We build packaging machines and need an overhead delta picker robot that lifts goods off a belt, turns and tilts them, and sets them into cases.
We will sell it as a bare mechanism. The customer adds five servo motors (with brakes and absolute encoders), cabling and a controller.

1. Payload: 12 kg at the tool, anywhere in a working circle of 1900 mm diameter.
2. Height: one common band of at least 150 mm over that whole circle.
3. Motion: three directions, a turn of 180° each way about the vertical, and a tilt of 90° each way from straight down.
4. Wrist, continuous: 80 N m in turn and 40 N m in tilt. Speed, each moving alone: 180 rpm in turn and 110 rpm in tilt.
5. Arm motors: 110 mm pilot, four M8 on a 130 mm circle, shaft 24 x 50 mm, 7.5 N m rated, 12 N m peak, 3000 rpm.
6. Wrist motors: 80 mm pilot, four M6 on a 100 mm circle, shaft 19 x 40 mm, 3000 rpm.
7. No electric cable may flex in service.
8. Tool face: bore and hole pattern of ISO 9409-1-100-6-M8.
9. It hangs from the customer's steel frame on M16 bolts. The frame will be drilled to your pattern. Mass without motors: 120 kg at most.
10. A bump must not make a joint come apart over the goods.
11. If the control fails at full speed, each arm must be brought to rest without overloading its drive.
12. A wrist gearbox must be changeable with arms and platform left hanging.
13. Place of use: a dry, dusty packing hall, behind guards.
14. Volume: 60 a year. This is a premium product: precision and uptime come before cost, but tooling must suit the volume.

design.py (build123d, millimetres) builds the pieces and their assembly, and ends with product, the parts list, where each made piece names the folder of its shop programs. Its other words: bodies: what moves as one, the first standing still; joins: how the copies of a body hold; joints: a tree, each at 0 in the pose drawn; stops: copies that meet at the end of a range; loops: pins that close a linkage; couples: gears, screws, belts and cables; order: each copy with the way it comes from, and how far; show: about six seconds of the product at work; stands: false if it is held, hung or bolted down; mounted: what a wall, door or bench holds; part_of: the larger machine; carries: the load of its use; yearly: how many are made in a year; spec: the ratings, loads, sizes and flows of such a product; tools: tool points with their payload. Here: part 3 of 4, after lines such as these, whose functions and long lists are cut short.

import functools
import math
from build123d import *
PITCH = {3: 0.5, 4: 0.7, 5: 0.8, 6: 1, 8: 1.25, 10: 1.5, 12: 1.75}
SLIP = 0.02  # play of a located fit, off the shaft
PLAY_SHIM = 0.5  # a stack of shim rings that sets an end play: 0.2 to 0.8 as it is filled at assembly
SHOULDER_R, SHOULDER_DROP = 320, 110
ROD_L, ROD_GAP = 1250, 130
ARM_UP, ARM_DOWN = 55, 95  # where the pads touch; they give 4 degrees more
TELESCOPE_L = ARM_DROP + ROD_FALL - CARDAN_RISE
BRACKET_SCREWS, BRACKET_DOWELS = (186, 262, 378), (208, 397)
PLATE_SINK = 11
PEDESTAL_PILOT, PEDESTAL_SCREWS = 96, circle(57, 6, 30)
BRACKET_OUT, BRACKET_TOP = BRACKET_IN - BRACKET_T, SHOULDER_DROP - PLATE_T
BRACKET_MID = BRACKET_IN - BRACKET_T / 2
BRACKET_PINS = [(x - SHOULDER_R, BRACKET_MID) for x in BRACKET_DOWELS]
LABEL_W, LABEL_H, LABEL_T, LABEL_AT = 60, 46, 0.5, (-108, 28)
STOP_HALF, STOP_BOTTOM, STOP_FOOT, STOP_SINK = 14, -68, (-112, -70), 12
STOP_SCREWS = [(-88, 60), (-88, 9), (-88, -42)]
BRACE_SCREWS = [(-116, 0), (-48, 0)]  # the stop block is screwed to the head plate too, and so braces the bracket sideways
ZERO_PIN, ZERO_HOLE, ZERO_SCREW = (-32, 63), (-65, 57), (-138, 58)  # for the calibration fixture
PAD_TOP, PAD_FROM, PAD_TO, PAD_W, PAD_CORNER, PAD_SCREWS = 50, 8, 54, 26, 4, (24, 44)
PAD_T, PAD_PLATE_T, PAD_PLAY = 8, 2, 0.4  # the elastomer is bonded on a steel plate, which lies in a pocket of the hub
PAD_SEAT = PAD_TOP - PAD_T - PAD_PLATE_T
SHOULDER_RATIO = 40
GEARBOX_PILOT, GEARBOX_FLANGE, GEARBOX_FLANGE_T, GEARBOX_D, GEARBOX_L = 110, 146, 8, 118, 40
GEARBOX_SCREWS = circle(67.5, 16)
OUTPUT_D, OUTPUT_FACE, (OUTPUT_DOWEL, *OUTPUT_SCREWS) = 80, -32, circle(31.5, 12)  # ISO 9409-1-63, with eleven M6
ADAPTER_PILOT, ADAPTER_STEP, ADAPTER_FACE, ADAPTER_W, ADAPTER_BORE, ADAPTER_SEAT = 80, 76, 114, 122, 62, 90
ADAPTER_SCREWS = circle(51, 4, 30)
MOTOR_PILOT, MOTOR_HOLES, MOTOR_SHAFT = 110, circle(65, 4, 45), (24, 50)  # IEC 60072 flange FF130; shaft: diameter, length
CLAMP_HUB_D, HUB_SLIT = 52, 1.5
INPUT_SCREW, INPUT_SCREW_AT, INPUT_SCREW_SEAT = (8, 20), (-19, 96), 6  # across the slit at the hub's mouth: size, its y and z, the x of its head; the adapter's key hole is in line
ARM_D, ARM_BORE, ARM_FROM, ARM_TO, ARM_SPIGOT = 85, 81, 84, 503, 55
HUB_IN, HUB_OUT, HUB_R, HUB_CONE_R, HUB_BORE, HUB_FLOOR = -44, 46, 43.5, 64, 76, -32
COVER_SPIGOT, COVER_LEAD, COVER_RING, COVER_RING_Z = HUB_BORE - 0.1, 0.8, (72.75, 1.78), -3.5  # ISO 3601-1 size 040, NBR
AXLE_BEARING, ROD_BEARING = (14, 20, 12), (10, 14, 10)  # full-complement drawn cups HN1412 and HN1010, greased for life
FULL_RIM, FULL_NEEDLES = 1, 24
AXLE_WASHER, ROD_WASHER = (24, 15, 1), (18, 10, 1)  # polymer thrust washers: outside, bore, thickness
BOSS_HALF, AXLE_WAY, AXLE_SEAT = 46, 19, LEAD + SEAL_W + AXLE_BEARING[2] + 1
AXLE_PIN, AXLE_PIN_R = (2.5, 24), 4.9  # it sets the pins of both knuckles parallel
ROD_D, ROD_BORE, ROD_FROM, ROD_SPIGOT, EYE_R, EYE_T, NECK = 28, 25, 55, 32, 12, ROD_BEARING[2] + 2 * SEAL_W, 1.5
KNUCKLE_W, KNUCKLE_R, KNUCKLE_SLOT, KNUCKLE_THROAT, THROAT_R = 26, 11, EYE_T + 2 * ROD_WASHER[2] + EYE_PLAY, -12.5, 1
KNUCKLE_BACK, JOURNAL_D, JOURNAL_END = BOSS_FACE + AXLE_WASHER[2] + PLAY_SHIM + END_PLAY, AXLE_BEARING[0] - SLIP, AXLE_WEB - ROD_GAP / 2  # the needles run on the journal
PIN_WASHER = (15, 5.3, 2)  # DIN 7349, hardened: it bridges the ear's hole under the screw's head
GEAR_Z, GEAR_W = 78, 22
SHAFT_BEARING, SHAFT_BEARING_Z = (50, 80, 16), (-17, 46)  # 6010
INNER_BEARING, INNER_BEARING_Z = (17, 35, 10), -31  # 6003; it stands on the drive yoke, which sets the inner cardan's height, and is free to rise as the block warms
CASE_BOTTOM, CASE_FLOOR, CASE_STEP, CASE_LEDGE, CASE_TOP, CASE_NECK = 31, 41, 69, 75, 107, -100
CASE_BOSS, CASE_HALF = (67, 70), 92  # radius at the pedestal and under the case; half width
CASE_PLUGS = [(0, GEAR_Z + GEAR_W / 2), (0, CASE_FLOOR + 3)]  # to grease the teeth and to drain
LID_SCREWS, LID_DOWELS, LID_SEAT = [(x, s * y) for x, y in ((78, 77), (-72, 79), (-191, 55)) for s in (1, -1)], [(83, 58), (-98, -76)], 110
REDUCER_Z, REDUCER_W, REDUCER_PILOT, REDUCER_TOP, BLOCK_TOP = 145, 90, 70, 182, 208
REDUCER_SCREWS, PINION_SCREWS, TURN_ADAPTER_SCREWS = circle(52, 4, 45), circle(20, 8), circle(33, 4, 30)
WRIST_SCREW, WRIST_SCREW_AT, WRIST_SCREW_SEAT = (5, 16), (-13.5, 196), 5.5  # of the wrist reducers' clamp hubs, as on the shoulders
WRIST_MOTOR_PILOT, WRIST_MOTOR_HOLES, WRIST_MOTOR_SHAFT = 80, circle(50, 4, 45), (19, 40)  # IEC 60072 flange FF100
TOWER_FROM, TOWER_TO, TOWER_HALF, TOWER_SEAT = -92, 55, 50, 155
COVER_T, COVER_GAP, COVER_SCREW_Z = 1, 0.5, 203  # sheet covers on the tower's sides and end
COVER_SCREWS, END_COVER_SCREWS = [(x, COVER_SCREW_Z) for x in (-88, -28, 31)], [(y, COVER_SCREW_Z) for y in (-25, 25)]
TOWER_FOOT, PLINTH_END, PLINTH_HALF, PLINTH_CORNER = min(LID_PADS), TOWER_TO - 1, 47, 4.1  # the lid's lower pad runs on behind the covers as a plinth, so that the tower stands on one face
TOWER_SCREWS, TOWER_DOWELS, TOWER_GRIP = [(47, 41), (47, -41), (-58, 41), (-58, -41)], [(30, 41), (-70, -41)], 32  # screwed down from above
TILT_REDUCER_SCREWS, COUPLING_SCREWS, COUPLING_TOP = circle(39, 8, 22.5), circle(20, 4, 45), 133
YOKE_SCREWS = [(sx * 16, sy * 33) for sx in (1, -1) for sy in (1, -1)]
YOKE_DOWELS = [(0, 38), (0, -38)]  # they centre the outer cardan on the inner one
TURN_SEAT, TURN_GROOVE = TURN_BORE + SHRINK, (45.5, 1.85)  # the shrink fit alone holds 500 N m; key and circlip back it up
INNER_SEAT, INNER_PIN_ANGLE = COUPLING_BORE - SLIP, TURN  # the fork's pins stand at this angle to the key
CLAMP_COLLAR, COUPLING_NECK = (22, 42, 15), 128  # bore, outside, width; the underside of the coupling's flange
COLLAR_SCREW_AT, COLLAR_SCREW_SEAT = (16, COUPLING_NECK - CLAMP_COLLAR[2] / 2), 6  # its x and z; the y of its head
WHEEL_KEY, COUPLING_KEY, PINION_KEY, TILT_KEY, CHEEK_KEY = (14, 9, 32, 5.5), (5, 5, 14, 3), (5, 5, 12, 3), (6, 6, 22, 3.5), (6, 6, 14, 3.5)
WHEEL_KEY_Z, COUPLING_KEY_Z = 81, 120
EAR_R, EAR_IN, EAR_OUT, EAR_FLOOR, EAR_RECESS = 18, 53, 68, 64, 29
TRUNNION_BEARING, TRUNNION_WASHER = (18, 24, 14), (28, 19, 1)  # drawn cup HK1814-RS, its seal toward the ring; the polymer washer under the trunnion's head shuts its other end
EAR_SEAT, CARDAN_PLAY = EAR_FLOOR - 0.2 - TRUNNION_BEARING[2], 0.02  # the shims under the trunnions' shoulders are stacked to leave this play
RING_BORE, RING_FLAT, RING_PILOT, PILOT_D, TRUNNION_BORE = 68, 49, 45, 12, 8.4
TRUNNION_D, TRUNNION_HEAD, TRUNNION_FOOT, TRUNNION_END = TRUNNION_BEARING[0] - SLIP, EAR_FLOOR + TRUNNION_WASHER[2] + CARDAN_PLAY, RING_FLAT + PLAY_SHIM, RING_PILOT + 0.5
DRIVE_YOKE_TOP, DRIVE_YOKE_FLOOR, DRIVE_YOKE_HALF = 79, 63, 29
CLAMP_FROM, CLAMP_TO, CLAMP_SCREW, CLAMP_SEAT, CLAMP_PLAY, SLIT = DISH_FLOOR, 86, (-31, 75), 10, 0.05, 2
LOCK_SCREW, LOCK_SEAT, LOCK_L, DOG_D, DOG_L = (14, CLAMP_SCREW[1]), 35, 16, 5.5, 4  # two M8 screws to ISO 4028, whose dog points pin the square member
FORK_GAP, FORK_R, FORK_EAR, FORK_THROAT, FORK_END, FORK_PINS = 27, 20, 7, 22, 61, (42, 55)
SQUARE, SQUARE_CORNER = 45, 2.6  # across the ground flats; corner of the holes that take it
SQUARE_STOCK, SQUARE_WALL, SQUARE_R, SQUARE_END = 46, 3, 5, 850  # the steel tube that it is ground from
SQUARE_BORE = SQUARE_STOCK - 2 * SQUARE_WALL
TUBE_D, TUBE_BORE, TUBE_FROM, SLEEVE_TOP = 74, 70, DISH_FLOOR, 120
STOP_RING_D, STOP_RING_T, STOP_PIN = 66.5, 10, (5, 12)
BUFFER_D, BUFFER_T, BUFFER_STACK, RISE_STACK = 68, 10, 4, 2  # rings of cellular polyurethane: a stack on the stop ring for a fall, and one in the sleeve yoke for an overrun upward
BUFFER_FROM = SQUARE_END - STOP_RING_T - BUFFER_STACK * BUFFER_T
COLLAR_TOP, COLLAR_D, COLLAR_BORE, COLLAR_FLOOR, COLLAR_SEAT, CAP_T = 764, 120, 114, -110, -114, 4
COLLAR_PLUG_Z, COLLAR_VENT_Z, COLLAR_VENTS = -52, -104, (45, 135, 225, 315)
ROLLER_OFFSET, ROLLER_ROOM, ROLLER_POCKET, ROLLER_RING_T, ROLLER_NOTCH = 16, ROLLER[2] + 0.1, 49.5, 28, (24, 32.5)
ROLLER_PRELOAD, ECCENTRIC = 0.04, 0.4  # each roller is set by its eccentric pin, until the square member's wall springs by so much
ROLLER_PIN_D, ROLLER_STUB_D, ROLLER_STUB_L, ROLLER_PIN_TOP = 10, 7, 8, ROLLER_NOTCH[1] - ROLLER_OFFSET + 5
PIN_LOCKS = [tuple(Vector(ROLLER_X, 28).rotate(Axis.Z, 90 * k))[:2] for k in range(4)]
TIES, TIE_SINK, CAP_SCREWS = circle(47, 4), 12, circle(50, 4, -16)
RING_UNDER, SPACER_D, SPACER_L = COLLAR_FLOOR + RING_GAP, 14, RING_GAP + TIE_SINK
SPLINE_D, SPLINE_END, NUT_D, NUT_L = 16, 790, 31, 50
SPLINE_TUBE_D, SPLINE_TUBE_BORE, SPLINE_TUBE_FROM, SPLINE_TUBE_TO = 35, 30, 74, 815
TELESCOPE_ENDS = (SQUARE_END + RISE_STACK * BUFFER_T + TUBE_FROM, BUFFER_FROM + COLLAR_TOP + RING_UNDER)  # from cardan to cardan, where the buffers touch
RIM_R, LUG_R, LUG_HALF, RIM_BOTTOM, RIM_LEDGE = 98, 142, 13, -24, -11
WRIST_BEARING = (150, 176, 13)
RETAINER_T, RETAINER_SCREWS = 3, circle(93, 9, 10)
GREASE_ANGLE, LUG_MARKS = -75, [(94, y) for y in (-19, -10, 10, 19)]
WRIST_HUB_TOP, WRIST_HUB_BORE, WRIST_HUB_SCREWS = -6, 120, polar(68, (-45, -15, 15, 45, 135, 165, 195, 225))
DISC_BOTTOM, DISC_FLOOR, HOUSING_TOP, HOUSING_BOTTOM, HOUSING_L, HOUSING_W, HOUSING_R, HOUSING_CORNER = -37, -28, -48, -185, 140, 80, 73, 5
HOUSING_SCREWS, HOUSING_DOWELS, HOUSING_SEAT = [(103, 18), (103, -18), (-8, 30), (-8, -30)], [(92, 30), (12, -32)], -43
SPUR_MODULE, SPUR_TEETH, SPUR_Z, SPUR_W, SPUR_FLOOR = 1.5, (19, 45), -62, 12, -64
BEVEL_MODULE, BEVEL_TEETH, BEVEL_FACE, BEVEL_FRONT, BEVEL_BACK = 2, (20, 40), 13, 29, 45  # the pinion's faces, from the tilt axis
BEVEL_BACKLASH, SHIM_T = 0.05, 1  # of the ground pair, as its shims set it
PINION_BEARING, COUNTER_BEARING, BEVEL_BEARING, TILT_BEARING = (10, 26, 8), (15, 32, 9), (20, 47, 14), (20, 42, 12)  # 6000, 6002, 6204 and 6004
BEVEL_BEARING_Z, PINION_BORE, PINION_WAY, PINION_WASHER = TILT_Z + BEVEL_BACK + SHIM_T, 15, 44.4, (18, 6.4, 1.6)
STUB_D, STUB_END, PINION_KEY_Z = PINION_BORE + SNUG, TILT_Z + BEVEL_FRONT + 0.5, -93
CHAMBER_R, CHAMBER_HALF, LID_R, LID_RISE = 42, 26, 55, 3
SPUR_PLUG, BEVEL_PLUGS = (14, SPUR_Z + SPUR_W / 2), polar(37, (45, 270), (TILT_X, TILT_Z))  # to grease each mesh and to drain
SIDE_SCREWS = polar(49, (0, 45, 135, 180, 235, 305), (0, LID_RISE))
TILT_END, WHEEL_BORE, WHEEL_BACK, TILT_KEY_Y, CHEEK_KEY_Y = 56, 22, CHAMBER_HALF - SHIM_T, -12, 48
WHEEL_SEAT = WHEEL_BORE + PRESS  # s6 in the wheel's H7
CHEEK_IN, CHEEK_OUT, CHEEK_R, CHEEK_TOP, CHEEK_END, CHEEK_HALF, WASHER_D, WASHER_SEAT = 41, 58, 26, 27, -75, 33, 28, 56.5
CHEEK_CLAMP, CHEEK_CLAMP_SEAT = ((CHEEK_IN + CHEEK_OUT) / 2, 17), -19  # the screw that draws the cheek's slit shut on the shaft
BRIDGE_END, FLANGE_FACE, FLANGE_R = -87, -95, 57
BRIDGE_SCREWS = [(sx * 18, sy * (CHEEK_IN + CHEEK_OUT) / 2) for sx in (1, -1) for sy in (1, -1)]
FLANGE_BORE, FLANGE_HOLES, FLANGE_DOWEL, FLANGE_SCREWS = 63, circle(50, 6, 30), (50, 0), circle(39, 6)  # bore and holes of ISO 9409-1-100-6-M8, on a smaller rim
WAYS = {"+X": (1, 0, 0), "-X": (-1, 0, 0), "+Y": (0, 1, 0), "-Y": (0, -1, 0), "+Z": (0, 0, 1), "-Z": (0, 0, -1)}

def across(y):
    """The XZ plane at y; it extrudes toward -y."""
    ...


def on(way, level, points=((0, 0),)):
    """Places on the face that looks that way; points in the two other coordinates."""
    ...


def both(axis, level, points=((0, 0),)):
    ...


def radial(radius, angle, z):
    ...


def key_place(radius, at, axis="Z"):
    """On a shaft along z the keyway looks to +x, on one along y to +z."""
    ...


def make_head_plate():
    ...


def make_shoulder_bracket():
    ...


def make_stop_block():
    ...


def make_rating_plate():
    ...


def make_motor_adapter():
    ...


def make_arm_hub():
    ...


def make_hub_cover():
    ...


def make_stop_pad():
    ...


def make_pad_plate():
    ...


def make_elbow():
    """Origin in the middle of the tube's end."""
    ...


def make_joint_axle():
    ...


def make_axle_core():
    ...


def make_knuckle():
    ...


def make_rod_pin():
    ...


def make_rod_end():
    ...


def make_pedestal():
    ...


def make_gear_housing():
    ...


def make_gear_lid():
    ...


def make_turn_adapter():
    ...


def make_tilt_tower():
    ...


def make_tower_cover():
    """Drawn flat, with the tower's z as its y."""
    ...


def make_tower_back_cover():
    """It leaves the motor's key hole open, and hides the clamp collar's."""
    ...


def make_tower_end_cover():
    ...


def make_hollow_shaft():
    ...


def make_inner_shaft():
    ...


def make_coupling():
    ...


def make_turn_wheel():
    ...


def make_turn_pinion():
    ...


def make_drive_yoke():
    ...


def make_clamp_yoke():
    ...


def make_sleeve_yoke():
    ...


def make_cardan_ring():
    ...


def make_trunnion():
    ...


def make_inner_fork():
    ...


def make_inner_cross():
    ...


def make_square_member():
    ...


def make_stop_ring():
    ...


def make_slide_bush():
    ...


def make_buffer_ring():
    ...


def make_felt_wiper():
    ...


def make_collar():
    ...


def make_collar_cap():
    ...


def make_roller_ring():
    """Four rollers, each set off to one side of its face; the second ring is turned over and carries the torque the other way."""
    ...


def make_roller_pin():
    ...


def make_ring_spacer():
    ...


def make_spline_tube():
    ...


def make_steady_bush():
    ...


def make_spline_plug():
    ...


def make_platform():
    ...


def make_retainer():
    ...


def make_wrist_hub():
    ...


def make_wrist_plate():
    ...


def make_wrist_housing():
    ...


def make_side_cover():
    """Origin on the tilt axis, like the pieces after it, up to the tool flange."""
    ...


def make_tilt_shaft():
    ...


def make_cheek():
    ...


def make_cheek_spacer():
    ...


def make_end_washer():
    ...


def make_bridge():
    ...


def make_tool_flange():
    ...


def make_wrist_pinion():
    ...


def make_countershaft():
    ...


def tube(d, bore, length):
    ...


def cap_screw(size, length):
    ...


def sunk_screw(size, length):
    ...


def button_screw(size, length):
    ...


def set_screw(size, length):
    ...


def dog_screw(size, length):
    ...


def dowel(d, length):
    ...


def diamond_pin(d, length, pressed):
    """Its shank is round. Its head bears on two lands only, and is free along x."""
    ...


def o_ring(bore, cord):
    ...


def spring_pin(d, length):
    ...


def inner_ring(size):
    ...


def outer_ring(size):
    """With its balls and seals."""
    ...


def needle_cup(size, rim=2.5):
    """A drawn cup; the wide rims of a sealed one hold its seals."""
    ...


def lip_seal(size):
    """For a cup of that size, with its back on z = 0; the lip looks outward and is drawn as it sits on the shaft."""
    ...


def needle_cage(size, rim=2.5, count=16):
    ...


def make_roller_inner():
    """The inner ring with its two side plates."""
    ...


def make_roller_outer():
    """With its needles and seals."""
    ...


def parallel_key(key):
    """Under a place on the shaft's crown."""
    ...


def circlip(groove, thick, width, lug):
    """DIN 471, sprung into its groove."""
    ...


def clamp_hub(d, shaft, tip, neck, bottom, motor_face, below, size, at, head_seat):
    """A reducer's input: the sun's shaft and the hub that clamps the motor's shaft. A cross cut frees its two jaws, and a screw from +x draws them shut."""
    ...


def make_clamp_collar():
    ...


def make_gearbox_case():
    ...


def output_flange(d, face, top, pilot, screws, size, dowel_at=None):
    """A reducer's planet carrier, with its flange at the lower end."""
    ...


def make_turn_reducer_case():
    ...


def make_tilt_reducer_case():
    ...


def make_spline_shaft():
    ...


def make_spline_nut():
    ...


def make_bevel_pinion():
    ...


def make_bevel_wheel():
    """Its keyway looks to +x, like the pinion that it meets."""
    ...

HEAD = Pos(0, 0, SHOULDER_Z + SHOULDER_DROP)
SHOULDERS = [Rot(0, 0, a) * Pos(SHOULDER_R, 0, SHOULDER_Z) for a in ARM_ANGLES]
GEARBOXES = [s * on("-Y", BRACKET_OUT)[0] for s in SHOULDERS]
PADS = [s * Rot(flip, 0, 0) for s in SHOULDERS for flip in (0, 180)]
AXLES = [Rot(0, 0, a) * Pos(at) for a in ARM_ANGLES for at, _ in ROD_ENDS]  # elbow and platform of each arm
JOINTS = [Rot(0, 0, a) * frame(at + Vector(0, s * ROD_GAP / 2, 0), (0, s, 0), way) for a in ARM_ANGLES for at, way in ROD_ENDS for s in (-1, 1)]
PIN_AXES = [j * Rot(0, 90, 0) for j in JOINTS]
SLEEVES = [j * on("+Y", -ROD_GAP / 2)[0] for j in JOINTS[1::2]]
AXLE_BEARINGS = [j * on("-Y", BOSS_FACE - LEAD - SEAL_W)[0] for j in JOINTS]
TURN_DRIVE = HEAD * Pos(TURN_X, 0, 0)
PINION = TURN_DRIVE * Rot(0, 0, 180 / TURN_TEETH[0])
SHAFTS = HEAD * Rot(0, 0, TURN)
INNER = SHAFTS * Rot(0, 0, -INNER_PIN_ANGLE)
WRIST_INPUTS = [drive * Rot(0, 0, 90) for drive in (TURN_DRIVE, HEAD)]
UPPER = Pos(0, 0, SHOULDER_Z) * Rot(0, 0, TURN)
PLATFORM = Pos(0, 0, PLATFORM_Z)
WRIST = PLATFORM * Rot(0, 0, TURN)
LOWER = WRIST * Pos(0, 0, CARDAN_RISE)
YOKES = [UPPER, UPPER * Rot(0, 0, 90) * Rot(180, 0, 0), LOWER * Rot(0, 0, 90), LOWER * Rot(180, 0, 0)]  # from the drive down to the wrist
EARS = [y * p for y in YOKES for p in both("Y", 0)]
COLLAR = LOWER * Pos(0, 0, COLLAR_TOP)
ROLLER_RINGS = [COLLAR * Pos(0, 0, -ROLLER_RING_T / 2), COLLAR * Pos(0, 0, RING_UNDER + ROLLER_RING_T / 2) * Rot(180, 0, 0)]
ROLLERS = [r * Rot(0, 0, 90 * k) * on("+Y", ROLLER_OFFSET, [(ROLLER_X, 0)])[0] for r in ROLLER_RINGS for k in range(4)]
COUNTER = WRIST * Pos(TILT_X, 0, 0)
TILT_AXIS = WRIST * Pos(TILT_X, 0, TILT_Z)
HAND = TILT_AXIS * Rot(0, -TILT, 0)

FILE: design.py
KEYED = HAND * Rot(0, 180, 0)  # the tilt shaft's keys look toward the flange
CHEEKS = [HAND, HAND * Rot(0, 0, 180)]
TILT_BEARINGS = [TILT_AXIS * p for p in both("Y", CHAMBER_HALF)]
STOP_PINS = [YOKES[1] * radial(SQUARE_BORE / 2, 90 * k, SQUARE_END - STOP_RING_T / 2) for k in range(4)]
LOCK_SCREWS = [YOKES[1] * p for p in both("Y", SQUARE / 2 - 0.05 - DOG_L + LOCK_L, [LOCK_SCREW])]
GREASE_PLUGS = [PLATFORM * radial(RIM_R, GREASE_ANGLE, (RIM_BOTTOM + RIM_LEDGE) / 2), *[WRIST * p for p in on("+Y", HOUSING_W / 2, [SPUR_PLUG, *BEVEL_PLUGS])],
                *[HEAD * p for p in on("+Y", CASE_HALF, CASE_PLUGS)]]


def up(z):
    return Pos(0, 0, z)


def clocking(way, level, pair):
    """The diamond pin's place: the second of a pair, turned so that its x lies on the line through both."""
    first, place = on(way, level, pair)
    return [Plane(place.position, x_dir=place.position - first.position, z_dir=WAYS[way]).location]


def each(frames, places, part):
    return [f * p * part for f in frames for p in places]


if __name__ == "__main__":
    bracket, stop_block, adapter, gearbox_case = make_shoulder_bracket(), make_stop_block(), make_motor_adapter(), make_gearbox_case()
    gearbox_output = output_flange(OUTPUT_D, OUTPUT_FACE, 21, 40, OUTPUT_SCREWS, 6, OUTPUT_DOWEL)
    gearbox_input = clamp_hub(CLAMP_HUB_D, MOTOR_SHAFT, 21.5, 34, 58, ADAPTER_FACE, 8, INPUT_SCREW[0], INPUT_SCREW_AT, INPUT_SCREW_SEAT)
    arm_hub, hub_cover, stop_pad, elbow = make_arm_hub(), make_hub_cover(), make_stop_pad(), make_elbow()
    axle, knuckle, rod_pin, rod_end = make_joint_axle(), make_knuckle(), make_rod_pin(), make_rod_end()
    cardan_ring, trunnion, inner_fork, inner_cross, roller_ring = make_cardan_ring(), make_trunnion(), make_inner_fork(), make_inner_cross(), make_roller_ring()
    reducer_input, here = clamp_hub(36, WRIST_MOTOR_SHAFT, 164.5, 26, 186, BLOCK_TOP, 6, WRIST_SCREW[0], WRIST_SCREW_AT, WRIST_SCREW_SEAT), [Location()]
    assembly = Compound(children=[
        HEAD * make_head_plate(),  # Head plate-1
        *each(SHOULDERS, here, bracket),  # Shoulder bracket
        *each(SHOULDERS, on("+Z", BRACKET_TOP - 12, BRACKET_PINS[:1]), dowel(8, 40)),  # Bracket dowel
        *each(SHOULDERS, clocking("+Z", BRACKET_TOP - 12, BRACKET_PINS), diamond_pin(8, 24, 12)),  # Bracket diamond pin
        *each(SHOULDERS, on("+Z", SHOULDER_DROP - PLATE_SINK, [(x - SHOULDER_R, BRACKET_MID) for x in BRACKET_SCREWS]), cap_screw(10, 35)),  # Bracket screw
        SHOULDERS[0] * on("-Y", BRACKET_OUT, [LABEL_AT])[0] * make_rating_plate(),  # Rating plate-1
        *each(SHOULDERS, here, stop_block),  # Stop block
        *each(SHOULDERS, on("+Y", STOP_HALF - STOP_SINK, STOP_SCREWS), cap_screw(12, 65)),  # Stop screw
        *each(SHOULDERS, on("+Z", SHOULDER_DROP - PLATE_SINK, BRACE_SCREWS), cap_screw(10, 35)),  # Brace screw
        *each(SHOULDERS, on("+Y", STOP_HALF - 18, [ZERO_PIN]), dowel(6, 30)),  # Zero pin
        *each(SHOULDERS, on("+Y", STOP_HALF, [ZERO_SCREW]), cap_screw(6, 12)),  # Fixture screw
        *each(GEARBOXES, here, gearbox_case),  # Gearbox case
        *each(GEARBOXES, here, gearbox_output),  # Gearbox output
        *each(GEARBOXES, here, gearbox_input),  # Gearbox input
        *each(GEARBOXES, on("+X", INPUT_SCREW_SEAT, [INPUT_SCREW_AT]), cap_screw(*INPUT_SCREW)),  # Input screw
        *each(GEARBOXES, on("+Z", GEARBOX_FLANGE_T, GEARBOX_SCREWS), cap_screw(5, 20)),  # Gearbox screw
        *each(GEARBOXES, here, adapter),  # Motor adapter
        *each(GEARBOXES, on("+Z", ADAPTER_SEAT, ADAPTER_SCREWS), cap_screw(6, 60)),  # Adapter screw
        *each(SHOULDERS, here, arm_hub),  # Arm hub
        *each(SHOULDERS, on("+Y", HUB_FLOOR, OUTPUT_SCREWS), cap_screw(6, 20)),  # Hub screw
        *each(SHOULDERS, on("-Y", HUB_FLOOR, [OUTPUT_DOWEL]), dowel(6, 16)),  # Hub dowel
        *each(SHOULDERS, on("+Y", HUB_OUT), hub_cover),  # Hub cover
        *each(SHOULDERS, on("+Y", HUB_OUT + COVER_RING_Z), o_ring(*COVER_RING)),  # Cover O-ring
        *each(PADS, [up(PAD_SEAT)], make_pad_plate()),  # Pad plate
        *each(PADS, [up(PAD_TOP - PAD_T)], stop_pad),  # Stop pad
        *each(PADS, on("+Z", PAD_TOP - PAD_T, [(x, 0) for x in PAD_SCREWS]), button_screw(4, 10)),  # Pad screw
        *each(SHOULDERS, on("+X", ARM_FROM), tube(ARM_D, ARM_BORE, ARM_TO - ARM_FROM)),  # Arm tube
        *each(SHOULDERS, [Pos(ARM_TO, 0, 0)], elbow),  # Elbow
        *each(SLEEVES, here, axle),  # Joint axle
        *each(SLEEVES, here, make_axle_core()),  # Axle core
        *each(SLEEVES, [Pos(0, -AXLE_PIN_R, -AXLE_PIN[1] / 2)], dowel(*AXLE_PIN)),  # Axle dowel
        *each(AXLE_BEARINGS, here, needle_cup(AXLE_BEARING, FULL_RIM)),  # Axle bearing outer
        *each(AXLE_BEARINGS, here, needle_cage(AXLE_BEARING, FULL_RIM, FULL_NEEDLES)),  # Axle bearing inner
        *each(AXLE_BEARINGS, on("-Z", 0), lip_seal(AXLE_BEARING)),  # Axle seal
        *each(JOINTS, on("-Y", KNUCKLE_BACK - PLAY_SHIM), tube(*AXLE_WASHER)),  # Axle washer
        *each(JOINTS, on("-Y", KNUCKLE_BACK), tube(*AXLE_WASHER[:2], PLAY_SHIM)),  # Axle shim
        *each(JOINTS, here, knuckle),  # Knuckle
        *each(JOINTS, on("+Y", KNUCKLE_THROAT), sunk_screw(5, 50)),  # Knuckle screw
        *each(JOINTS, here, rod_end),  # Rod end
        *each([j for k, j in enumerate(JOINTS) if k % 4 < 2], [up(ROD_FROM)], tube(ROD_D, ROD_BORE, ROD_L - 2 * ROD_FROM)),  # Rod tube
        *each(PIN_AXES, [up(-ROD_BEARING[2] / 2)], needle_cup(ROD_BEARING, FULL_RIM)),  # Needle cup
        *each(PIN_AXES, [up(-ROD_BEARING[2] / 2)], needle_cage(ROD_BEARING, FULL_RIM, FULL_NEEDLES)),  # Needle cage
        *each(PIN_AXES, both("Z", ROD_BEARING[2] / 2), lip_seal(ROD_BEARING)),  # Eye seal
        *each(PIN_AXES, both("Z", KNUCKLE_SLOT / 2 - ROD_WASHER[2]), tube(*ROD_WASHER)),  # Thrust washer
        *each(PIN_AXES, here, rod_pin),  # Rod pin
        *each(PIN_AXES, on("-Z", -KNUCKLE_W / 2), tube(*PIN_WASHER)),  # Pin washer
        *each(PIN_AXES, on("-Z", -KNUCKLE_W / 2 - PIN_WASHER[2]), button_screw(5, 10)),  # Pin screw
        HEAD * make_pedestal(),  # Pedestal-1
        *each([HEAD], map(up, SHAFT_BEARING_Z), outer_ring(SHAFT_BEARING)),  # Shaft bearing outer
        *each([HEAD], map(up, SHAFT_BEARING_Z), inner_ring(SHAFT_BEARING)),  # Shaft bearing inner
        SHAFTS * make_hollow_shaft(),  # Hollow shaft-1
        SHAFTS * key_place(TURN_SEAT / 2, WHEEL_KEY_Z) * parallel_key(WHEEL_KEY),  # Wheel key-1
        SHAFTS * make_turn_wheel(),  # Turn wheel-1
        SHAFTS * up(GEAR_Z + GEAR_W) * circlip(TURN_GROOVE[0], 1.75, 5, 6.9),  # Wheel circlip-1
        HEAD * up(INNER_BEARING_Z) * outer_ring(INNER_BEARING),  # Inner bearing outer-1
        HEAD * up(INNER_BEARING_Z) * inner_ring(INNER_BEARING),  # Inner bearing inner-1
        INNER * make_inner_shaft(),  # Inner shaft-1
        SHAFTS * up(INNER_BEARING_Z - 1) * circlip(16.2, 1, 2.3, 3.8),  # Inner circlip-1
        INNER * key_place(INNER_SEAT / 2, COUPLING_KEY_Z) * parallel_key(COUPLING_KEY),  # Coupling key-1
        INNER * make_coupling(),  # Coupling-1
        *each([INNER], on("-Z", COUPLING_NECK, COUPLING_SCREWS), sunk_screw(4, 16)),  # Coupling screw
        INNER * make_clamp_collar(),  # Clamp collar-1
        INNER * on("+Y", COLLAR_SCREW_SEAT, [COLLAR_SCREW_AT])[0] * cap_screw(6, 16),  # Collar screw-1
        HEAD * make_gear_housing(),  # Gear housing-1
        *each([HEAD], on("+Z", CASE_FLOOR, PEDESTAL_SCREWS), cap_screw(6, 55)),  # Pedestal screw
        HEAD * make_gear_lid(),  # Gear lid-1
        *each([HEAD], on("+Z", CASE_TOP - 10, LID_DOWELS[:1]), dowel(6, 16)),  # Lid dowel
        *each([HEAD], clocking("+Z", CASE_TOP - 10, LID_DOWELS), diamond_pin(6, 16, 10)),  # Lid diamond pin
        *each([HEAD], on("+Z", LID_SEAT, LID_SCREWS), cap_screw(5, 16)),  # Lid screw
        TURN_DRIVE * make_turn_reducer_case(),  # Turn reducer case-1
        PINION * output_flange(56, 103, 164, 24, PINION_SCREWS, 6),  # Turn reducer output-1
        WRIST_INPUTS[0] * reducer_input,  # Turn reducer input-1
        *each([TURN_DRIVE], on("+Z", REDUCER_Z + 8, REDUCER_SCREWS), cap_screw(6, 20)),  # Turn reducer screw
        TURN_DRIVE * make_turn_adapter(),  # Turn adapter-1
        *each([TURN_DRIVE], on("+Z", BLOCK_TOP - 14, TURN_ADAPTER_SCREWS), cap_screw(4, 20)),  # Turn adapter screw
        PINION * make_turn_pinion(),  # Turn pinion-1
        *each([PINION], on("-Z", GEAR_Z + 14, PINION_SCREWS), cap_screw(6, 20)),  # Pinion screw
        HEAD * make_tilt_tower(),  # Tilt tower-1
        *each([HEAD], on("-Z", TOWER_FOOT + 8, TOWER_DOWELS[:1]), dowel(5, 16)),  # Tower dowel
        *each([HEAD], clocking("-Z", TOWER_FOOT + 8, TOWER_DOWELS), diamond_pin(5, 16, 8)),  # Tower diamond pin
        *each([HEAD], on("+Z", TOWER_FOOT + TOWER_GRIP, TOWER_SCREWS), cap_screw(5, 40)),  # Tower screw
        HEAD * across(-TOWER_HALF).location * make_tower_cover(),  # Tower cover-1
        HEAD * across(TOWER_HALF + COVER_T).location * make_tower_back_cover(),  # Tower back cover-1
        HEAD * on("+X", TOWER_TO)[0] * make_tower_end_cover(),  # Tower end cover-1
        *each([HEAD], on("-Y", -TOWER_HALF - COVER_T, COVER_SCREWS) + on("+Y", TOWER_HALF + COVER_T, COVER_SCREWS) + on("+X", TOWER_TO + COVER_T, END_COVER_SCREWS), button_screw(3, 6)),  # Cover screw
        HEAD * make_tilt_reducer_case(),  # Tilt reducer case-1
        INNER * output_flange(52, COUPLING_TOP, 164, 24, COUPLING_SCREWS, 4),  # Tilt reducer output-1
        WRIST_INPUTS[1] * reducer_input,  # Tilt reducer input-1
        *each(WRIST_INPUTS, on("+X", WRIST_SCREW_SEAT, [WRIST_SCREW_AT]), cap_screw(*WRIST_SCREW)),  # Wrist input screw
        *each([HEAD], on("-Z", TOWER_SEAT - 5, TILT_REDUCER_SCREWS), cap_screw(4, 12)),  # Tilt reducer screw
        YOKES[0] * make_drive_yoke(),  # Drive yoke-1
        *each(YOKES[:1], on("-Z", DRIVE_YOKE_FLOOR + 7, YOKE_SCREWS), cap_screw(6, 20)),  # Yoke screw
        *each(YOKES[:1], on("-Z", DRIVE_YOKE_TOP + 10, YOKE_DOWELS[:1]), dowel(6, 20)),  # Yoke dowel
        *each(YOKES[:1], clocking("-Z", DRIVE_YOKE_TOP + 10, YOKE_DOWELS), diamond_pin(6, 16, 10)),  # Yoke diamond pin
        YOKES[1] * make_clamp_yoke(),  # Clamp yoke-1
        YOKES[1] * on("+Y", CLAMP_SEAT, [CLAMP_SCREW])[0] * cap_screw(6, 30),  # Clamp screw-1
        *each(LOCK_SCREWS, here, dog_screw(8, LOCK_L)),  # Lock screw
        YOKES[2] * make_sleeve_yoke(),  # Sleeve yoke-1
        *each([UPPER, LOWER], here, cardan_ring),  # Cardan ring
        *each(EARS, [up(EAR_SEAT)], needle_cup(TRUNNION_BEARING)),  # Trunnion bearing outer
        *each(EARS, [up(EAR_SEAT)], needle_cage(TRUNNION_BEARING)),  # Trunnion bearing inner
        *each(EARS, [up(TRUNNION_HEAD - TRUNNION_WASHER[2])], tube(*TRUNNION_WASHER)),  # Trunnion washer
        *each(EARS, [up(RING_FLAT)], tube(TRUNNION_BEARING[0], PILOT_D, PLAY_SHIM)),  # Trunnion shim
        *each(EARS, here, trunnion),  # Trunnion
        *each(EARS, [up(EAR_OUT)], sunk_screw(8, 35)),  # Trunnion screw
        *each(YOKES, here, inner_fork),  # Inner fork
        *each([UPPER, LOWER], here, inner_cross),  # Inner cross
        *each(EARS, [up(FORK_GAP / 2)], tube(8, 6.03, 6)),  # Fork bush
        *each(EARS, [up(3.5)], dowel(6, 16)),  # Cross pin
        *each(YOKES, on("+X", 0, [(0, h) for h in FORK_PINS]), spring_pin(4, 24)),  # Fork pin
        YOKES[1] * up(CLAMP_FROM) * make_square_member(),  # Square member-1
        YOKES[1] * up(SQUARE_END - STOP_RING_T) * make_stop_ring(),  # Stop ring-1
        YOKES[1] * up(SQUARE_END - STOP_RING_T) * make_slide_bush(),  # Slide bush-1
        *each(STOP_PINS, here, dowel(*STOP_PIN)),  # Stop pin
        *each([*[YOKES[1] * up(BUFFER_FROM + k * BUFFER_T) for k in range(BUFFER_STACK)], *[YOKES[2] * up(TUBE_FROM + k * BUFFER_T) for k in range(RISE_STACK)]], here, make_buffer_ring()),  # Buffer ring
        LOWER * up(TUBE_FROM) * tube(TUBE_D, TUBE_BORE, COLLAR_TOP + COLLAR_SEAT - TUBE_FROM),  # Lower tube-1
        COLLAR * make_collar(),  # Collar-1

        COLLAR * radial(COLLAR_D / 2, 0, COLLAR_PLUG_Z) * button_screw(4, 5),  # Collar plug-1
        COLLAR * make_collar_cap(),  # Collar cap-1
        *each(ROLLER_RINGS, here, roller_ring),  # Roller ring
        *each([COLLAR], on("+Z", COLLAR_FLOOR, TIES) + on("+Z", RING_UNDER + ROLLER_RING_T - TIE_SINK / 2, TIES), make_ring_spacer()),  # Ring spacer
        COLLAR * up(RING_UNDER + ROLLER_RING_T) * make_felt_wiper(),  # Felt wiper-1
        *each([COLLAR], on("+Z", -TIE_SINK, TIES), cap_screw(8, 110)),  # Tie screw
        *each([COLLAR], on("+Z", CAP_T, CAP_SCREWS), sunk_screw(4, 12)),  # Cap screw
        *each(ROLLERS, here, make_roller_outer()),  # Roller outer
        *each(ROLLERS, here, make_roller_inner()),  # Roller inner
        *each(ROLLERS, [Pos(0, ECCENTRIC, 0)], make_roller_pin()),  # Roller pin
        *each(ROLLER_RINGS, on("+Z", (ROLLER_PIN_D - SLIP) / 2 - ECCENTRIC + 8, PIN_LOCKS), set_screw(4, 8)),  # Pin lock screw
        YOKES[1] * make_spline_shaft(),  # Spline shaft-1
        YOKES[2] * up(SPLINE_TUBE_TO - NUT_L) * make_spline_nut(),  # Spline nut-1
        YOKES[2] * make_spline_tube(),  # Spline tube-1
        YOKES[2] * make_steady_bush(),  # Steady bush-1
        YOKES[2] * make_spline_plug(),  # Spline plug-1
        PLATFORM * make_platform(),  # Platform-1
        *each(GREASE_PLUGS, here, set_screw(5, 6)),  # Grease plug
        PLATFORM * up(RIM_BOTTOM) * outer_ring(WRIST_BEARING),  # Wrist bearing outer-1
        PLATFORM * up(RIM_BOTTOM) * inner_ring(WRIST_BEARING),  # Wrist bearing inner-1
        PLATFORM * up(RIM_BOTTOM - RETAINER_T) * make_retainer(),  # Retainer-1
        *each([PLATFORM], on("-Z", RIM_BOTTOM - RETAINER_T, RETAINER_SCREWS), sunk_screw(3, 10)),  # Retainer screw
        WRIST * make_wrist_hub(),  # Wrist hub-1
        *each([WRIST], on("+Z", WRIST_HUB_TOP - 4, WRIST_HUB_SCREWS), cap_screw(4, 25)),  # Wrist hub screw
        WRIST * make_wrist_plate(),  # Wrist plate-1
        WRIST * make_wrist_housing(),  # Wrist housing-1
        *each([WRIST], on("+Z", HOUSING_SEAT, HOUSING_SCREWS), cap_screw(5, 16)),  # Housing screw
        *each([WRIST], on("+Z", HOUSING_TOP - 8, HOUSING_DOWELS[:1]), dowel(4, 16)),  # Housing dowel
        *each([WRIST], clocking("+Z", HOUSING_TOP - 8, HOUSING_DOWELS), diamond_pin(4, 16, 8)),  # Housing diamond pin
        WRIST * make_wrist_pinion(),  # Wrist pinion-1
        WRIST * up(HOUSING_TOP) * outer_ring(INNER_BEARING),  # Inner bearing outer-2
        WRIST * up(HOUSING_TOP) * inner_ring(INNER_BEARING),  # Inner bearing inner-2
        WRIST * up(SPUR_FLOOR - PINION_BEARING[2]) * outer_ring(PINION_BEARING),  # Pinion bearing outer-1
        WRIST * up(SPUR_FLOOR - PINION_BEARING[2]) * inner_ring(PINION_BEARING),  # Pinion bearing inner-1
        COUNTER * make_countershaft(),  # Countershaft-1
        COUNTER * up(HOUSING_TOP) * outer_ring(COUNTER_BEARING),  # Counter bearing outer-1
        COUNTER * up(HOUSING_TOP) * inner_ring(COUNTER_BEARING),  # Counter bearing inner-1
        COUNTER * up(BEVEL_BEARING_Z) * outer_ring(BEVEL_BEARING),  # Bevel bearing outer-1
        COUNTER * up(BEVEL_BEARING_Z) * inner_ring(BEVEL_BEARING),  # Bevel bearing inner-1
        TILT_AXIS * make_bevel_pinion(),  # Bevel pinion-1
        COUNTER * key_place(STUB_D / 2, PINION_KEY_Z) * parallel_key(PINION_KEY),  # Pinion key-1
        TILT_AXIS * on("-Z", BEVEL_FRONT)[0] * tube(*PINION_WASHER),  # Pinion washer-1
        TILT_AXIS * on("-Z", BEVEL_FRONT - PINION_WASHER[2])[0] * button_screw(6, 12),  # Bevel screw-1
        KEYED * Plane((0, 0, 0), x_dir=(0, 0, 1), z_dir=(0, -1, 0)).location * make_bevel_wheel(),  # Bevel wheel-1
        *each([HAND * on("-Y", -WHEEL_BACK)[0], TILT_AXIS * up(BEVEL_BACK)], here, tube(28, 20, SHIM_T)),  # Bevel shim
        HAND * on("+Y", 0)[0] * tube(30, WHEEL_BORE + 0.1, SHIM_T),  # Wheel shim-1
        KEYED * key_place(WHEEL_SEAT / 2, TILT_KEY_Y, "Y") * parallel_key(TILT_KEY),  # Bevel key-1
        KEYED * make_tilt_shaft(),  # Tilt shaft-1
        *each(TILT_BEARINGS, here, outer_ring(TILT_BEARING)),  # Tilt bearing outer
        *each(TILT_BEARINGS, here, inner_ring(TILT_BEARING)),  # Tilt bearing inner
        TILT_AXIS * make_side_cover(),  # Side cover-1
        *each([TILT_AXIS], on("-Y", -HOUSING_W / 2, SIDE_SCREWS), sunk_screw(4, 25)),  # Side screw
        *each(TILT_BEARINGS, [up(TILT_BEARING[2])], make_cheek_spacer()),  # Cheek spacer
        *each([KEYED], [key_place(10, y, "Y") for y in (CHEEK_KEY_Y, -CHEEK_KEY_Y)], parallel_key(CHEEK_KEY)),  # Cheek key
        *each(CHEEKS, here, make_cheek()),  # Cheek
        *each(CHEEKS, on("+Y", WASHER_SEAT), make_end_washer()),  # End washer
        *each(CHEEKS, on("+Y", WASHER_SEAT + 4), sunk_screw(6, 16)),  # Cheek screw
        *each(CHEEKS, on("-X", CHEEK_CLAMP_SEAT, [CHEEK_CLAMP]), cap_screw(6, 40)),  # Cheek clamp screw
        HAND * make_bridge(),  # Bridge-1
        *each([HAND], on("-Z", BRIDGE_END, BRIDGE_SCREWS), cap_screw(5, 25)),  # Bridge screw
        HAND * make_tool_flange(),  # Tool flange-1
        *each([HAND], on("-Z", FLANGE_FACE, FLANGE_SCREWS), sunk_screw(5, 16)),  # Flange screw
    ])


# ---- The product
def n(name, *numbers):
    return [f"{name}-{k}" for k in numbers or (1,)]


def nth(name, k, count):
    """The k-th lot of count copies, from lot 0."""
    return n(name, *range(k * count + 1, (k + 1) * count + 1))


def ones(*names):
    return [f"{name}-1" for name in names]


def spot(place, at=(0, 0, 0)):
    return [round(v, 5) for v in (place * Pos(at)).position]


def way(place, name):
    return [round(v, 7) for v in (place * Pos(*WAYS[name])).position - place.position]


def hinge(name, fixed, moves, place, axis, **more):
    return {"name": name, "type": "hinge", "on": fixed, "moves": moves, "at": spot(place), "axis": way(place, axis), **more}


def pivots(a, b, place, axis, half):
    """The two bearings of a pin that closes a loop."""
    return [{"between": [a, b], "at": spot(place, s * half * Vector(WAYS[axis])), "axis": way(place, axis)} for s in (1, -1)]


def put(copies, place=HEAD, side="+Z", travel=60):
    return {"put": [copies] if isinstance(copies, str) else copies, "from": way(place, side), "travel": travel}


def sideways(copies, place, side, travel):
    """Brought in from outside the knuckle, then pushed home."""
    return {"put": copies, "path": [[travel * v for v in way(place, side)], [80 * v for v in way(place, "+Y")]]}


def group(name, first, *steps):
    return {"group": name, "steps": [{"put": [first] if isinstance(first, str) else first}, *steps]}


def rings(name, k):
    return [f"{name} outer-{k}", f"{name} inner-{k}"]


def locators(name, k=1):
    return [f"{name} dowel-{k}", f"{name} diamond pin-{k}"]


def threads(places, size, depth):
    return [{"male": False, "d": size, "pitch": PITCH[size], "from": spot(p), "to": spot(p, (0, 0, -depth))} for p in places]


def made(name, material, finish):
    return {name: {"folder": name.lower().replace(" ", "_"), "material": material, "finish": finish}}


def bought(name, what, **more):
    return {name: {"bought": what, **more}}


def bearing(name, what, grams=None, inner=0.38):
    more = lambda share: {"material": "bearing steel", "finish": "ground steel", "grams": round(share * grams)} if grams else {}
    return bought(f"{name} outer", what, **more(1 - inner)) | bought(f"{name} inner", what, **more(inner))


def reducer(name, what, finish, grams, case_threads, output_threads, clamp_size, clamp_at):
    return (bought(f"{name} case", what, material="steel", finish=finish, grams=grams[0], threads=case_threads)
            | bought(f"{name} output", what, material="steel", finish="ground steel", grams=grams[1], threads=output_threads)
            | bought(f"{name} input", what, material="steel", finish="#8a8a8a steel", grams=grams[2], threads=threads(on("+X", -HUB_SLIT / 2, [clamp_at]), clamp_size, 2.2 * clamp_size)))


ALU, HARD_ALU, ACETAL = "aluminium 6061-T6", "aluminium 7075-T6", "acetal (POM)"
STAINLESS, GEAR_STEEL, SHAFT_STEEL = "stainless steel 303", "case-hardening steel 16MnCr5", "alloy steel 42CrMo4"
CLEAR, BLACK, GREY, RED = "#dcdcdf anodised aluminium", "#141414 anodised aluminium", "#3c3c3c anodised aluminium", "#c8575c anodised aluminium"
CARBON = dict(material="carbon fibre composite", finish="#5c5e56 plastic")
STEEL = dict(material="steel", finish="bright steel")

pieces = {}
for material, finish, names in (
        (ALU, CLEAR, ("Head plate", "Shoulder bracket", "Stop block", "Motor adapter", "Arm hub", "Hub cover", "Elbow", "Stop ring", "Spline tube", "Spline plug")),
        (ALU, BLACK, ("Gear housing", "Gear lid", "Wrist housing", "Side cover", "Cheek", "Bridge", "Rating plate")),
        (ALU, "#262626 anodised aluminium", ("Collar", "Collar cap")),
        (ALU, GREY, ("Turn adapter",)),
        (ALU, "#9c9c9a anodised aluminium", ("Tilt tower", "Pedestal", "Tower cover", "Tower back cover", "Tower end cover")),
        (ALU, RED, ("Platform", "Retainer", "Wrist plate")),
        (HARD_ALU, CLEAR, ("Drive yoke", "Clamp yoke", "Cardan ring", "Inner fork", "Roller ring", "Ring spacer")),
        (HARD_ALU, "#262626 anodised aluminium", ("Rod end", "Sleeve yoke")),
        (HARD_ALU, RED, ("Wrist hub",)),
        (GEAR_STEEL, "#858396 nickel steel", ("Knuckle",)),
        (STAINLESS, "#f0f0f0 stainless steel", ("Inner cross", "Cheek spacer", "End washer", "Tool flange")),
        (SHAFT_STEEL, "blackened steel", ("Hollow shaft", "Inner shaft", "Coupling", "Tilt shaft", "Roller pin", "Joint axle", "Square member")),
        (GEAR_STEEL, "nickel steel", ("Rod pin", "Trunnion")),
        ("stainless steel 304", "stainless steel", ("Pad plate",)),
        (GEAR_STEEL, "ground steel", ("Turn wheel", "Turn pinion", "Wrist pinion", "Countershaft")),
        ("rubber", "#a8161c rubber", ("Stop pad",)),  # polyurethane elastomer of 90 Shore A
        (ACETAL, "white plastic", ("Steady bush", "Slide bush")),
        ("foam", "#d8b860 foam", ("Buffer ring",)),  # cellular polyurethane, 650 kg a cubic metre
        ("felt", "#d8d2c0 felt", ("Felt wiper",)),
        (SHAFT_STEEL, "blackened steel", ("Axle core",))):
    for name in names:
        pieces |= made(name, material, finish)
# Screws are of class 10.9, and all are set with medium thread locker. Gear lid, wrist plate and side cover are bedded in liquid gasket.
for name, what in {
        "Bracket dowel": "ISO2338 8x40", "Bracket screw": "ISO4762 M10x35", "Stop screw": "ISO4762 M12x65", "Brace screw": "ISO4762 M10x35", "Zero pin": "ISO2338 6x30", "Gearbox screw": "ISO4762 M5x20",
        "Adapter screw": "ISO4762 M6x60", "Hub screw": "ISO4762 M6x20", "Hub dowel": "ISO2338 6x16", "Yoke dowel": "ISO2338 6x20", "Pin lock screw": "ISO4026 M4x8", "Pad screw": "ISO7380 M4x10", "Knuckle screw": "ISO10642 M5x50", "Pin screw": "ISO7380 M5x10",
        "Coupling screw": "ISO10642 M4x16", "Pedestal screw": "ISO4762 M6x55", "Lid dowel": "ISO2338 6x16", "Lid screw": "ISO4762 M5x16", "Turn reducer screw": "ISO4762 M6x20",
        "Turn adapter screw": "ISO4762 M4x20", "Pinion screw": "ISO4762 M6x20", "Tower dowel": "ISO2338 5x16", "Tower screw": "ISO4762 M5x40", "Tilt reducer screw": "ISO4762 M4x12",
        "Yoke screw": "ISO4762 M6x20", "Clamp screw": "ISO4762 M6x30", "Trunnion screw": "ISO10642 M8x35", "Collar plug": "ISO7380 M4x5", "Tie screw": "ISO4762 M8x110", "Cap screw": "ISO10642 M4x12",
        "Grease plug": "ISO4026 M5x6", "Retainer screw": "ISO10642 M3x10", "Wrist hub screw": "ISO4762 M4x25", "Housing screw": "ISO4762 M5x16", "Housing dowel": "ISO2338 4x16",
        "Side screw": "ISO10642 M4x25", "Cheek screw": "ISO10642 M6x16", "Bridge screw": "ISO4762 M5x25", "Flange screw": "ISO10642 M5x16",
        "Axle dowel": "ISO2338 2.5x24", "Stop pin": "ISO2338 5x12", "Cover screw": "ISO7380 M3x6", "Bevel screw": "ISO7380 M6x12", "Cheek clamp screw": "ISO4762 M6x40",
        "Input screw": "ISO4762 M8x20", "Wrist input screw": "ISO4762 M5x16", "Collar screw": "ISO4762 M6x16"}.items():
    pieces |= bought(name, what, finish="zinc steel" if "M" in what else "bright steel")
pieces |= bought("Cover O-ring", "ORING 72.75x1.78", material="rubber NBR", finish="black rubber")
pieces |= bought("Fixture screw", "ISO4762 M6x12", finish="blackened steel")
for name, (what, grams) in {
        "Pin washer": ("thick washer DIN 7349 M5, 15 x 2, hardened", 2.4),
        "Bevel shim": ("shim rings 20 x 28, steel, DIN 988, stacked to 1", 2.4), "Wheel shim": ("shim rings 22 x 30, steel, DIN 988, stacked to 1", 2.5),
        "Axle shim": ("precision shim rings 15 x 24, steel, stacked to 0.5", 1.1), "Trunnion shim": ("shim rings 12 x 18, steel, DIN 988, stacked to 0.5", 0.55),
        "Pinion washer": ("large washer ISO7093 M6, 18 x 1.6", 2.8), "Cross pin": ("hardened dowel pin 6 m6 x 16, steel, ISO 8734", 3.5),
        "Fork pin": ("slotted spring pin ISO 8752 4 x 24, heavy duty", 1.5), "Fork bush": ("wrapped composite bush 6 x 8 x 6", 1),
        "Wheel key": ("parallel key DIN6885 A 14 x 9 x 32", 29), "Coupling key": ("parallel key DIN6885 A 5 x 5 x 14", 2.5), "Bevel key": ("parallel key DIN6885 A 6 x 6 x 22", 5.9),
        "Pinion key": ("parallel key DIN6885 A 5 x 5 x 12", 2.1), "Cheek key": ("parallel key DIN6885 A 6 x 6 x 14", 3.6),
        "Bevel pinion": ("hardened and ground straight bevel gear, module 2, 20 teeth, bore 15, paired to 0.05 backlash", 80),
        "Bevel wheel": ("hardened and ground straight bevel gear, module 2, 40 teeth, bore 22, paired to 0.05 backlash", 305),
        "Needle cup": ("full-complement drawn cup needle bearing HN1010, 10 x 14 x 10, 11.1 kN static", 2.1), "Needle cage": ("full-complement drawn cup needle bearing HN1010, 10 x 14 x 10, 11.1 kN static", 2.5),
        "Spline shaft": ("ball spline 16, hollow shaft 758 long", 570), "Spline nut": ("ball spline 16, hollow shaft 758 long", 165)}.items():
    pieces |= bought(name, what, grams=grams, **STEEL)
for name, size, grams in (("Bracket", "8 x 24", 7.3), ("Lid", "6 x 16", 2.9), ("Tower", "5 x 16", 1.9), ("Yoke", "6 x 16", 2.9), ("Housing", "4 x 16", 1.2)):
    pieces |= bought(f"{name} diamond pin", f"diamond locating pin {size}, hardened steel, shank m6, head f6", grams=grams, **STEEL)
for name, what, grams in (("Wheel circlip", "48 x 1.75, groove 45.5 x 1.85", 8), ("Inner circlip", "17 x 1, groove 16.2 x 1.1", 0.8)):
    pieces |= bought(name, "shaft circlip DIN 471 " + what, material="spring steel", finish="blackened spring steel", grams=grams, flexible=True)
for name, size, grams in (("Eye seal", "G10x14x3", 0.5), ("Axle seal", "G14x20x3", 1)):
    pieces |= bought(name, f"steel-backed lip seal for needle bearings {size}, NBR", material="rubber NBR", finish="black rubber", grams=grams)
pieces |= bought("Thrust washer", "self-lubricating polymer thrust washer 10 x 18 x 1", material=ACETAL, finish="black plastic", grams=0.25)
pieces |= bought("Axle washer", "self-lubricating polymer thrust washer 15 x 24 x 1", material=ACETAL, finish="black plastic", grams=0.4)
pieces |= bought("Trunnion washer", "self-lubricating polymer thrust washer 19 x 28 x 1", material=ACETAL, finish="black plastic", grams=0.5)
pieces |= bought("Clamp collar", "slit clamp collar 22 x 42 x 15, M6", grams=105, threads=threads(on("+Y", -HUB_SLIT / 2, [COLLAR_SCREW_AT]), 6, 12), **STEEL)
pieces |= bought("Lock screw", "set screw with dog point ISO 4028 M8 x 16", material="steel", finish="zinc steel", grams=4.2,
                 threads=[{"male": True, "d": 8, "pitch": PITCH[8], "from": [0, 0, 0], "to": [0, 0, DOG_L + (8 - DOG_D) / 2 - LOCK_L]}])
pieces |= bought("Arm tube", "carbon fibre tube 85 x 81, cut to 419", grams=340, **CARBON)
pieces |= bought("Rod tube", "carbon fibre tube 28 x 25, cut to 1140", grams=222, **CARBON)
pieces |= bought("Lower tube", "carbon fibre tube 74 x 70, cut to 584", grams=410, **CARBON)
# All ball bearings are sealed (2RS).
pieces |= bearing("Inner bearing", "BEARING 6003") | bearing("Bevel bearing", "BEARING 6204")
pieces |= bearing("Axle bearing", "full-complement drawn cup needle bearing HN1412, 14 x 20 x 12, 17.5 kN static", 12, 0.5) | bearing("Roller", "sealed crowned needle track roller NATV 8 PP, 8 x 24 x 15, 11.4 kN static", 47, 0.3)
pieces |= bearing("Trunnion bearing", "sealed drawn cup needle bearing HK1814-RS, 18 x 24 x 14, 10.9 kN static", 14)
pieces |= bearing("Pinion bearing", "BEARING 6000") | bearing("Counter bearing", "BEARING 6002") | bearing("Tilt bearing", "BEARING 6004")
pieces |= bearing("Shaft bearing", "sealed ball bearing 6010-2RS, 50 x 80 x 16", 260) | bearing("Wrist bearing", "sealed four-point ball bearing 150 x 176 x 13, 23 kN", 465)
pieces |= reducer("Gearbox", "two-stage planetary gearbox with flange output, size 110, 40 to 1, 480 N m peak", "#77777a steel", (3400, 2200, 600),
                  threads(on("+Z", GEARBOX_L, ADAPTER_SCREWS), 6, 14), threads(on("-Z", OUTPUT_FACE, OUTPUT_SCREWS), 6, 14), INPUT_SCREW[0], INPUT_SCREW_AT)
pieces |= reducer("Turn reducer", "planetary gearbox with flange output, size 90, 10 to 1, 120 N m peak", "#101010 paint", (1650, 1050, 130),
                  threads(on("+Z", REDUCER_TOP, TURN_ADAPTER_SCREWS), 4, 11), threads(on("-Z", 103, PINION_SCREWS), 6, 14), WRIST_SCREW[0], WRIST_SCREW_AT)
pieces |= reducer("Tilt reducer", "planetary gearbox with flange output, size 64, 5 to 1, 40 N m peak", "#101010 paint", (680, 450, 130),
                  [], threads(on("-Z", COUPLING_TOP, COUPLING_SCREWS), 4, 14), WRIST_SCREW[0], WRIST_SCREW_AT)

bodies, joints, loops, couples, stops, joins, order = {"head": ones("Head plate")}, [], [], [], [], [], [{"put": ones("Head plate")}]

# The three legs
for k, (shoulder, gearbox) in enumerate(zip(SHOULDERS, GEARBOXES)):
    i = k + 1
    arm, elbow_axle, low_axle = f"arm {i}", f"elbow axle {i}", f"platform axle {i}"
    bodies[f"input {i}"] = n("Gearbox input", i) + n("Input screw", i)
    bodies[arm] = [*[f"{p}-{i}" for p in ("Arm hub", "Gearbox output", "Hub dowel", "Hub cover", "Cover O-ring", "Arm tube", "Elbow")], *nth("Hub screw", k, len(OUTPUT_SCREWS)), *nth("Stop pad", k, 2), *nth("Pad screw", k, 4),
                   *nth("Pad plate", k, 2), *nth("Axle bearing outer", 2 * k, 2), *nth("Axle seal", 2 * k, 2)]
    for name, lot in ((elbow_axle, 2 * k), (low_axle, 2 * k + 1)):  # the needles and the washers float, and are listed with the pins
        bodies[name] = [*nth("Joint axle", lot, 1), *nth("Axle core", lot, 1), *nth("Axle dowel", lot, 1), *nth("Thrust washer", lot, 4),
                        *[c for p in ("Knuckle", "Knuckle screw", "Axle washer", "Axle shim", "Axle bearing inner", "Rod pin", "Pin washer", "Pin screw", "Needle cage") for c in nth(p, lot, 2)]]
        joins += [[f"Axle dowel-{lot + 1}", f"Axle core-{lot + 1}", "press"], [f"Axle core-{lot + 1}", f"Joint axle-{lot + 1}", "glue"]]  # retaining compound; it only keeps the sleeve from wandering
    others = {f"shoulder {j}": 20 for j in (1, 2, 3) if j != i}  # an arm has its whole range only while the other two keep the platform within reach
    joints += [hinge(f"shoulder {i}", "head", arm, shoulder, "+Y", range=[-ARM_UP, ARM_DOWN], after=others),
               hinge(f"input {i}", "head", f"input {i}", shoulder, "+Y"),
               hinge(f"elbow {i}", arm, elbow_axle, AXLES[2 * k], "+Y")]
    couples += [{"follows": f"input {i}", "drive": f"shoulder {i}", "ratio": SHOULDER_RATIO, "between": [f"Gearbox input-{i}", f"Gearbox output-{i}"], "unit": True}]
    stops += [{"joint": f"shoulder {i}", "at": at, "between": [f"Stop pad-{2 * k + j}", f"Stop block-{i}"]} for j, at in ((1, -ARM_UP), (2, ARM_DOWN))]
    for s, side in enumerate("ab"):
        top, rod = 4 * k + s + 1, f"rod {i}{side}"
        bodies[rod] = [*n("Rod tube", 2 * k + s + 1), *n("Rod end", top, top + 2), *n("Needle cup", top, top + 2), *nth("Eye seal", top - 1, 2), *nth("Eye seal", top + 1, 2)]
        joints += [hinge(rod, elbow_axle, rod, JOINTS[top - 1], "+X")]
        joins += [[f"Rod end-{j}", f"Rod tube-{2 * k + s + 1}", "glue"] for j in (top, top + 2)] + [[c, f"Rod end-{j}", "press"] for j in (top, top + 2) for c in n("Needle cup", j) + nth("Eye seal", j - 1, 2)]
        joins += [[f"{p}-{j}", boss, "press"] for j, boss in ((top, f"Elbow-{i}"), (top + 2, "Platform-1")) for p in ("Axle bearing outer", "Axle seal")]
    joints += [hinge(f"rod foot {i}", f"rod {i}a", low_axle, JOINTS[4 * k + 2], "+X")]
    loops += [{"between": [f"rod {i}b", low_axle], "at": spot(JOINTS[4 * k + 3]), "axis": way(JOINTS[4 * k + 3], "+X")}]
    if k:
        loops += pivots(low_axle, "platform", AXLES[2 * k + 1], "+Y", BOSS_HALF - AXLE_SEAT / 2)
    else:
        joints += [hinge("platform", low_axle, "platform", AXLES[1], "+Y")]
    joins += [[f"Arm tube-{i}", f"{p}-{i}", "glue"] for p in ("Arm hub", "Elbow")] + [[f"{p}-{i}", f"Arm hub-{i}", "press"] for p in ("Cover O-ring", "Hub dowel")] + [[f"Zero pin-{i}", f"Stop block-{i}", "press"]]
    joins += [[f"Cover O-ring-{i}", f"Hub cover-{i}", "press"]]
    joins += [[c, f"Shoulder bracket-{i}", "press"] for c in locators("Bracket", i)] + [[a, b, "glue"] for a, b in zip(nth("Stop pad", k, 2), nth("Pad plate", k, 2))]

# The drive block, both telescopes and the wrist
outer_ears = lambda y: nth("Trunnion bearing outer", y, 2)
ring_pins = lambda r: [c for p in ("Trunnion", "Trunnion screw", "Trunnion washer", "Trunnion shim", "Trunnion bearing inner") for c in nth(p, r, 4)]
fall_buffer, rise_buffer = nth("Buffer ring", 0, BUFFER_STACK), nth("Buffer ring", 0, BUFFER_STACK + RISE_STACK)[BUFFER_STACK:]
telescope_range = [end - TELESCOPE_L for end in TELESCOPE_ENDS]
fork = lambda y: [*nth("Inner fork", y, 1), *nth("Fork bush", y, 2), *nth("Fork pin", y, 2)]
bodies |= {
    "platform": [*ones("Platform", "Grease plug", "Wrist bearing outer", "Retainer"), *nth("Retainer screw", 0, 9), *[c for k in range(3) for p in ("Axle bearing outer", "Axle seal") for c in nth(p, 2 * k + 1, 2)]],
    "turn input": ones("Turn reducer input") + n("Wrist input screw", 1),
    "turn pinion": [*ones("Turn pinion", "Turn reducer output"), *nth("Pinion screw", 0, 8)],
    "hollow shaft": [*ones("Hollow shaft", "Wheel key", "Turn wheel", "Wheel circlip", "Drive yoke"), *n("Shaft bearing inner", 1, 2), *n("Inner bearing outer", 1), *nth("Yoke screw", 0, 4), *locators("Yoke"), *outer_ears(0)],
    "upper ring": [*n("Cardan ring", 1), *ring_pins(0)],
    "upper member": [*ones("Square member", "Clamp yoke", "Clamp screw", "Stop ring", "Slide bush"), *n("Lock screw", 1, 2), *nth("Stop pin", 0, 4), *fall_buffer, *outer_ears(1)],
    "lower member": [*ones("Lower tube", "Sleeve yoke", "Collar", "Collar plug", "Collar cap", "Felt wiper"), *rise_buffer, *n("Roller ring", 1, 2), *nth("Ring spacer", 0, 8), *nth("Tie screw", 0, 4), *nth("Cap screw", 0, 4),
                     *nth("Roller inner", 0, 8), *nth("Roller pin", 0, 8), *nth("Pin lock screw", 0, 8), *outer_ears(2)],
    "lower ring": [*n("Cardan ring", 2), *ring_pins(1)],
    "wrist": [*ones("Wrist housing", "Wrist hub", "Wrist plate", "Wrist bearing inner", "Pinion bearing outer", "Counter bearing outer", "Bevel bearing outer", "Side cover"), *nth("Wrist hub screw", 0, 8), *nth("Housing screw", 0, 4),
              *locators("Housing"), *n("Grease plug", 2, 3, 4), *n("Inner bearing outer", 2), *n("Tilt bearing outer", 1, 2), *nth("Side screw", 0, 6), *outer_ears(3)],
    "tilt input": ones("Tilt reducer input") + n("Wrist input screw", 2),
    "inner shaft": [*ones("Inner shaft", "Inner circlip", "Coupling key", "Coupling", "Clamp collar", "Collar screw", "Tilt reducer output"), *nth("Coupling screw", 0, 4), *n("Inner bearing inner", 1), *fork(0)],
    "upper cross": [*n("Inner cross", 1), *nth("Cross pin", 0, 4)],
    "spline shaft": [*ones("Spline shaft"), *fork(1)],
    "spline tube": [*ones("Spline tube", "Spline nut", "Spline plug", "Steady bush"), *fork(2)],
    "lower cross": [*n("Inner cross", 2), *nth("Cross pin", 1, 4)],
    "wrist pinion": [*ones("Wrist pinion", "Pinion bearing inner"), *n("Inner bearing inner", 2), *fork(3)],
    "countershaft": [*ones("Countershaft", "Bevel pinion", "Pinion key", "Pinion washer", "Bevel screw", "Counter bearing inner", "Bevel bearing inner"), *n("Bevel shim", 2)],
    "hand": [*ones("Tool flange", "Bridge", "Tilt shaft", "Bevel wheel", "Bevel shim", "Wheel shim", "Bevel key"), *nth("Bridge screw", 0, 4), *nth("Flange screw", 0, 6),
             *[c for p in ("Tilt bearing inner", "Cheek spacer", "Cheek key", "Cheek", "End washer", "Cheek screw", "Cheek clamp screw") for c in n(p, 1, 2)]],
    **{f"roller {k}": n("Roller outer", k) for k in range(1, 9)},
}
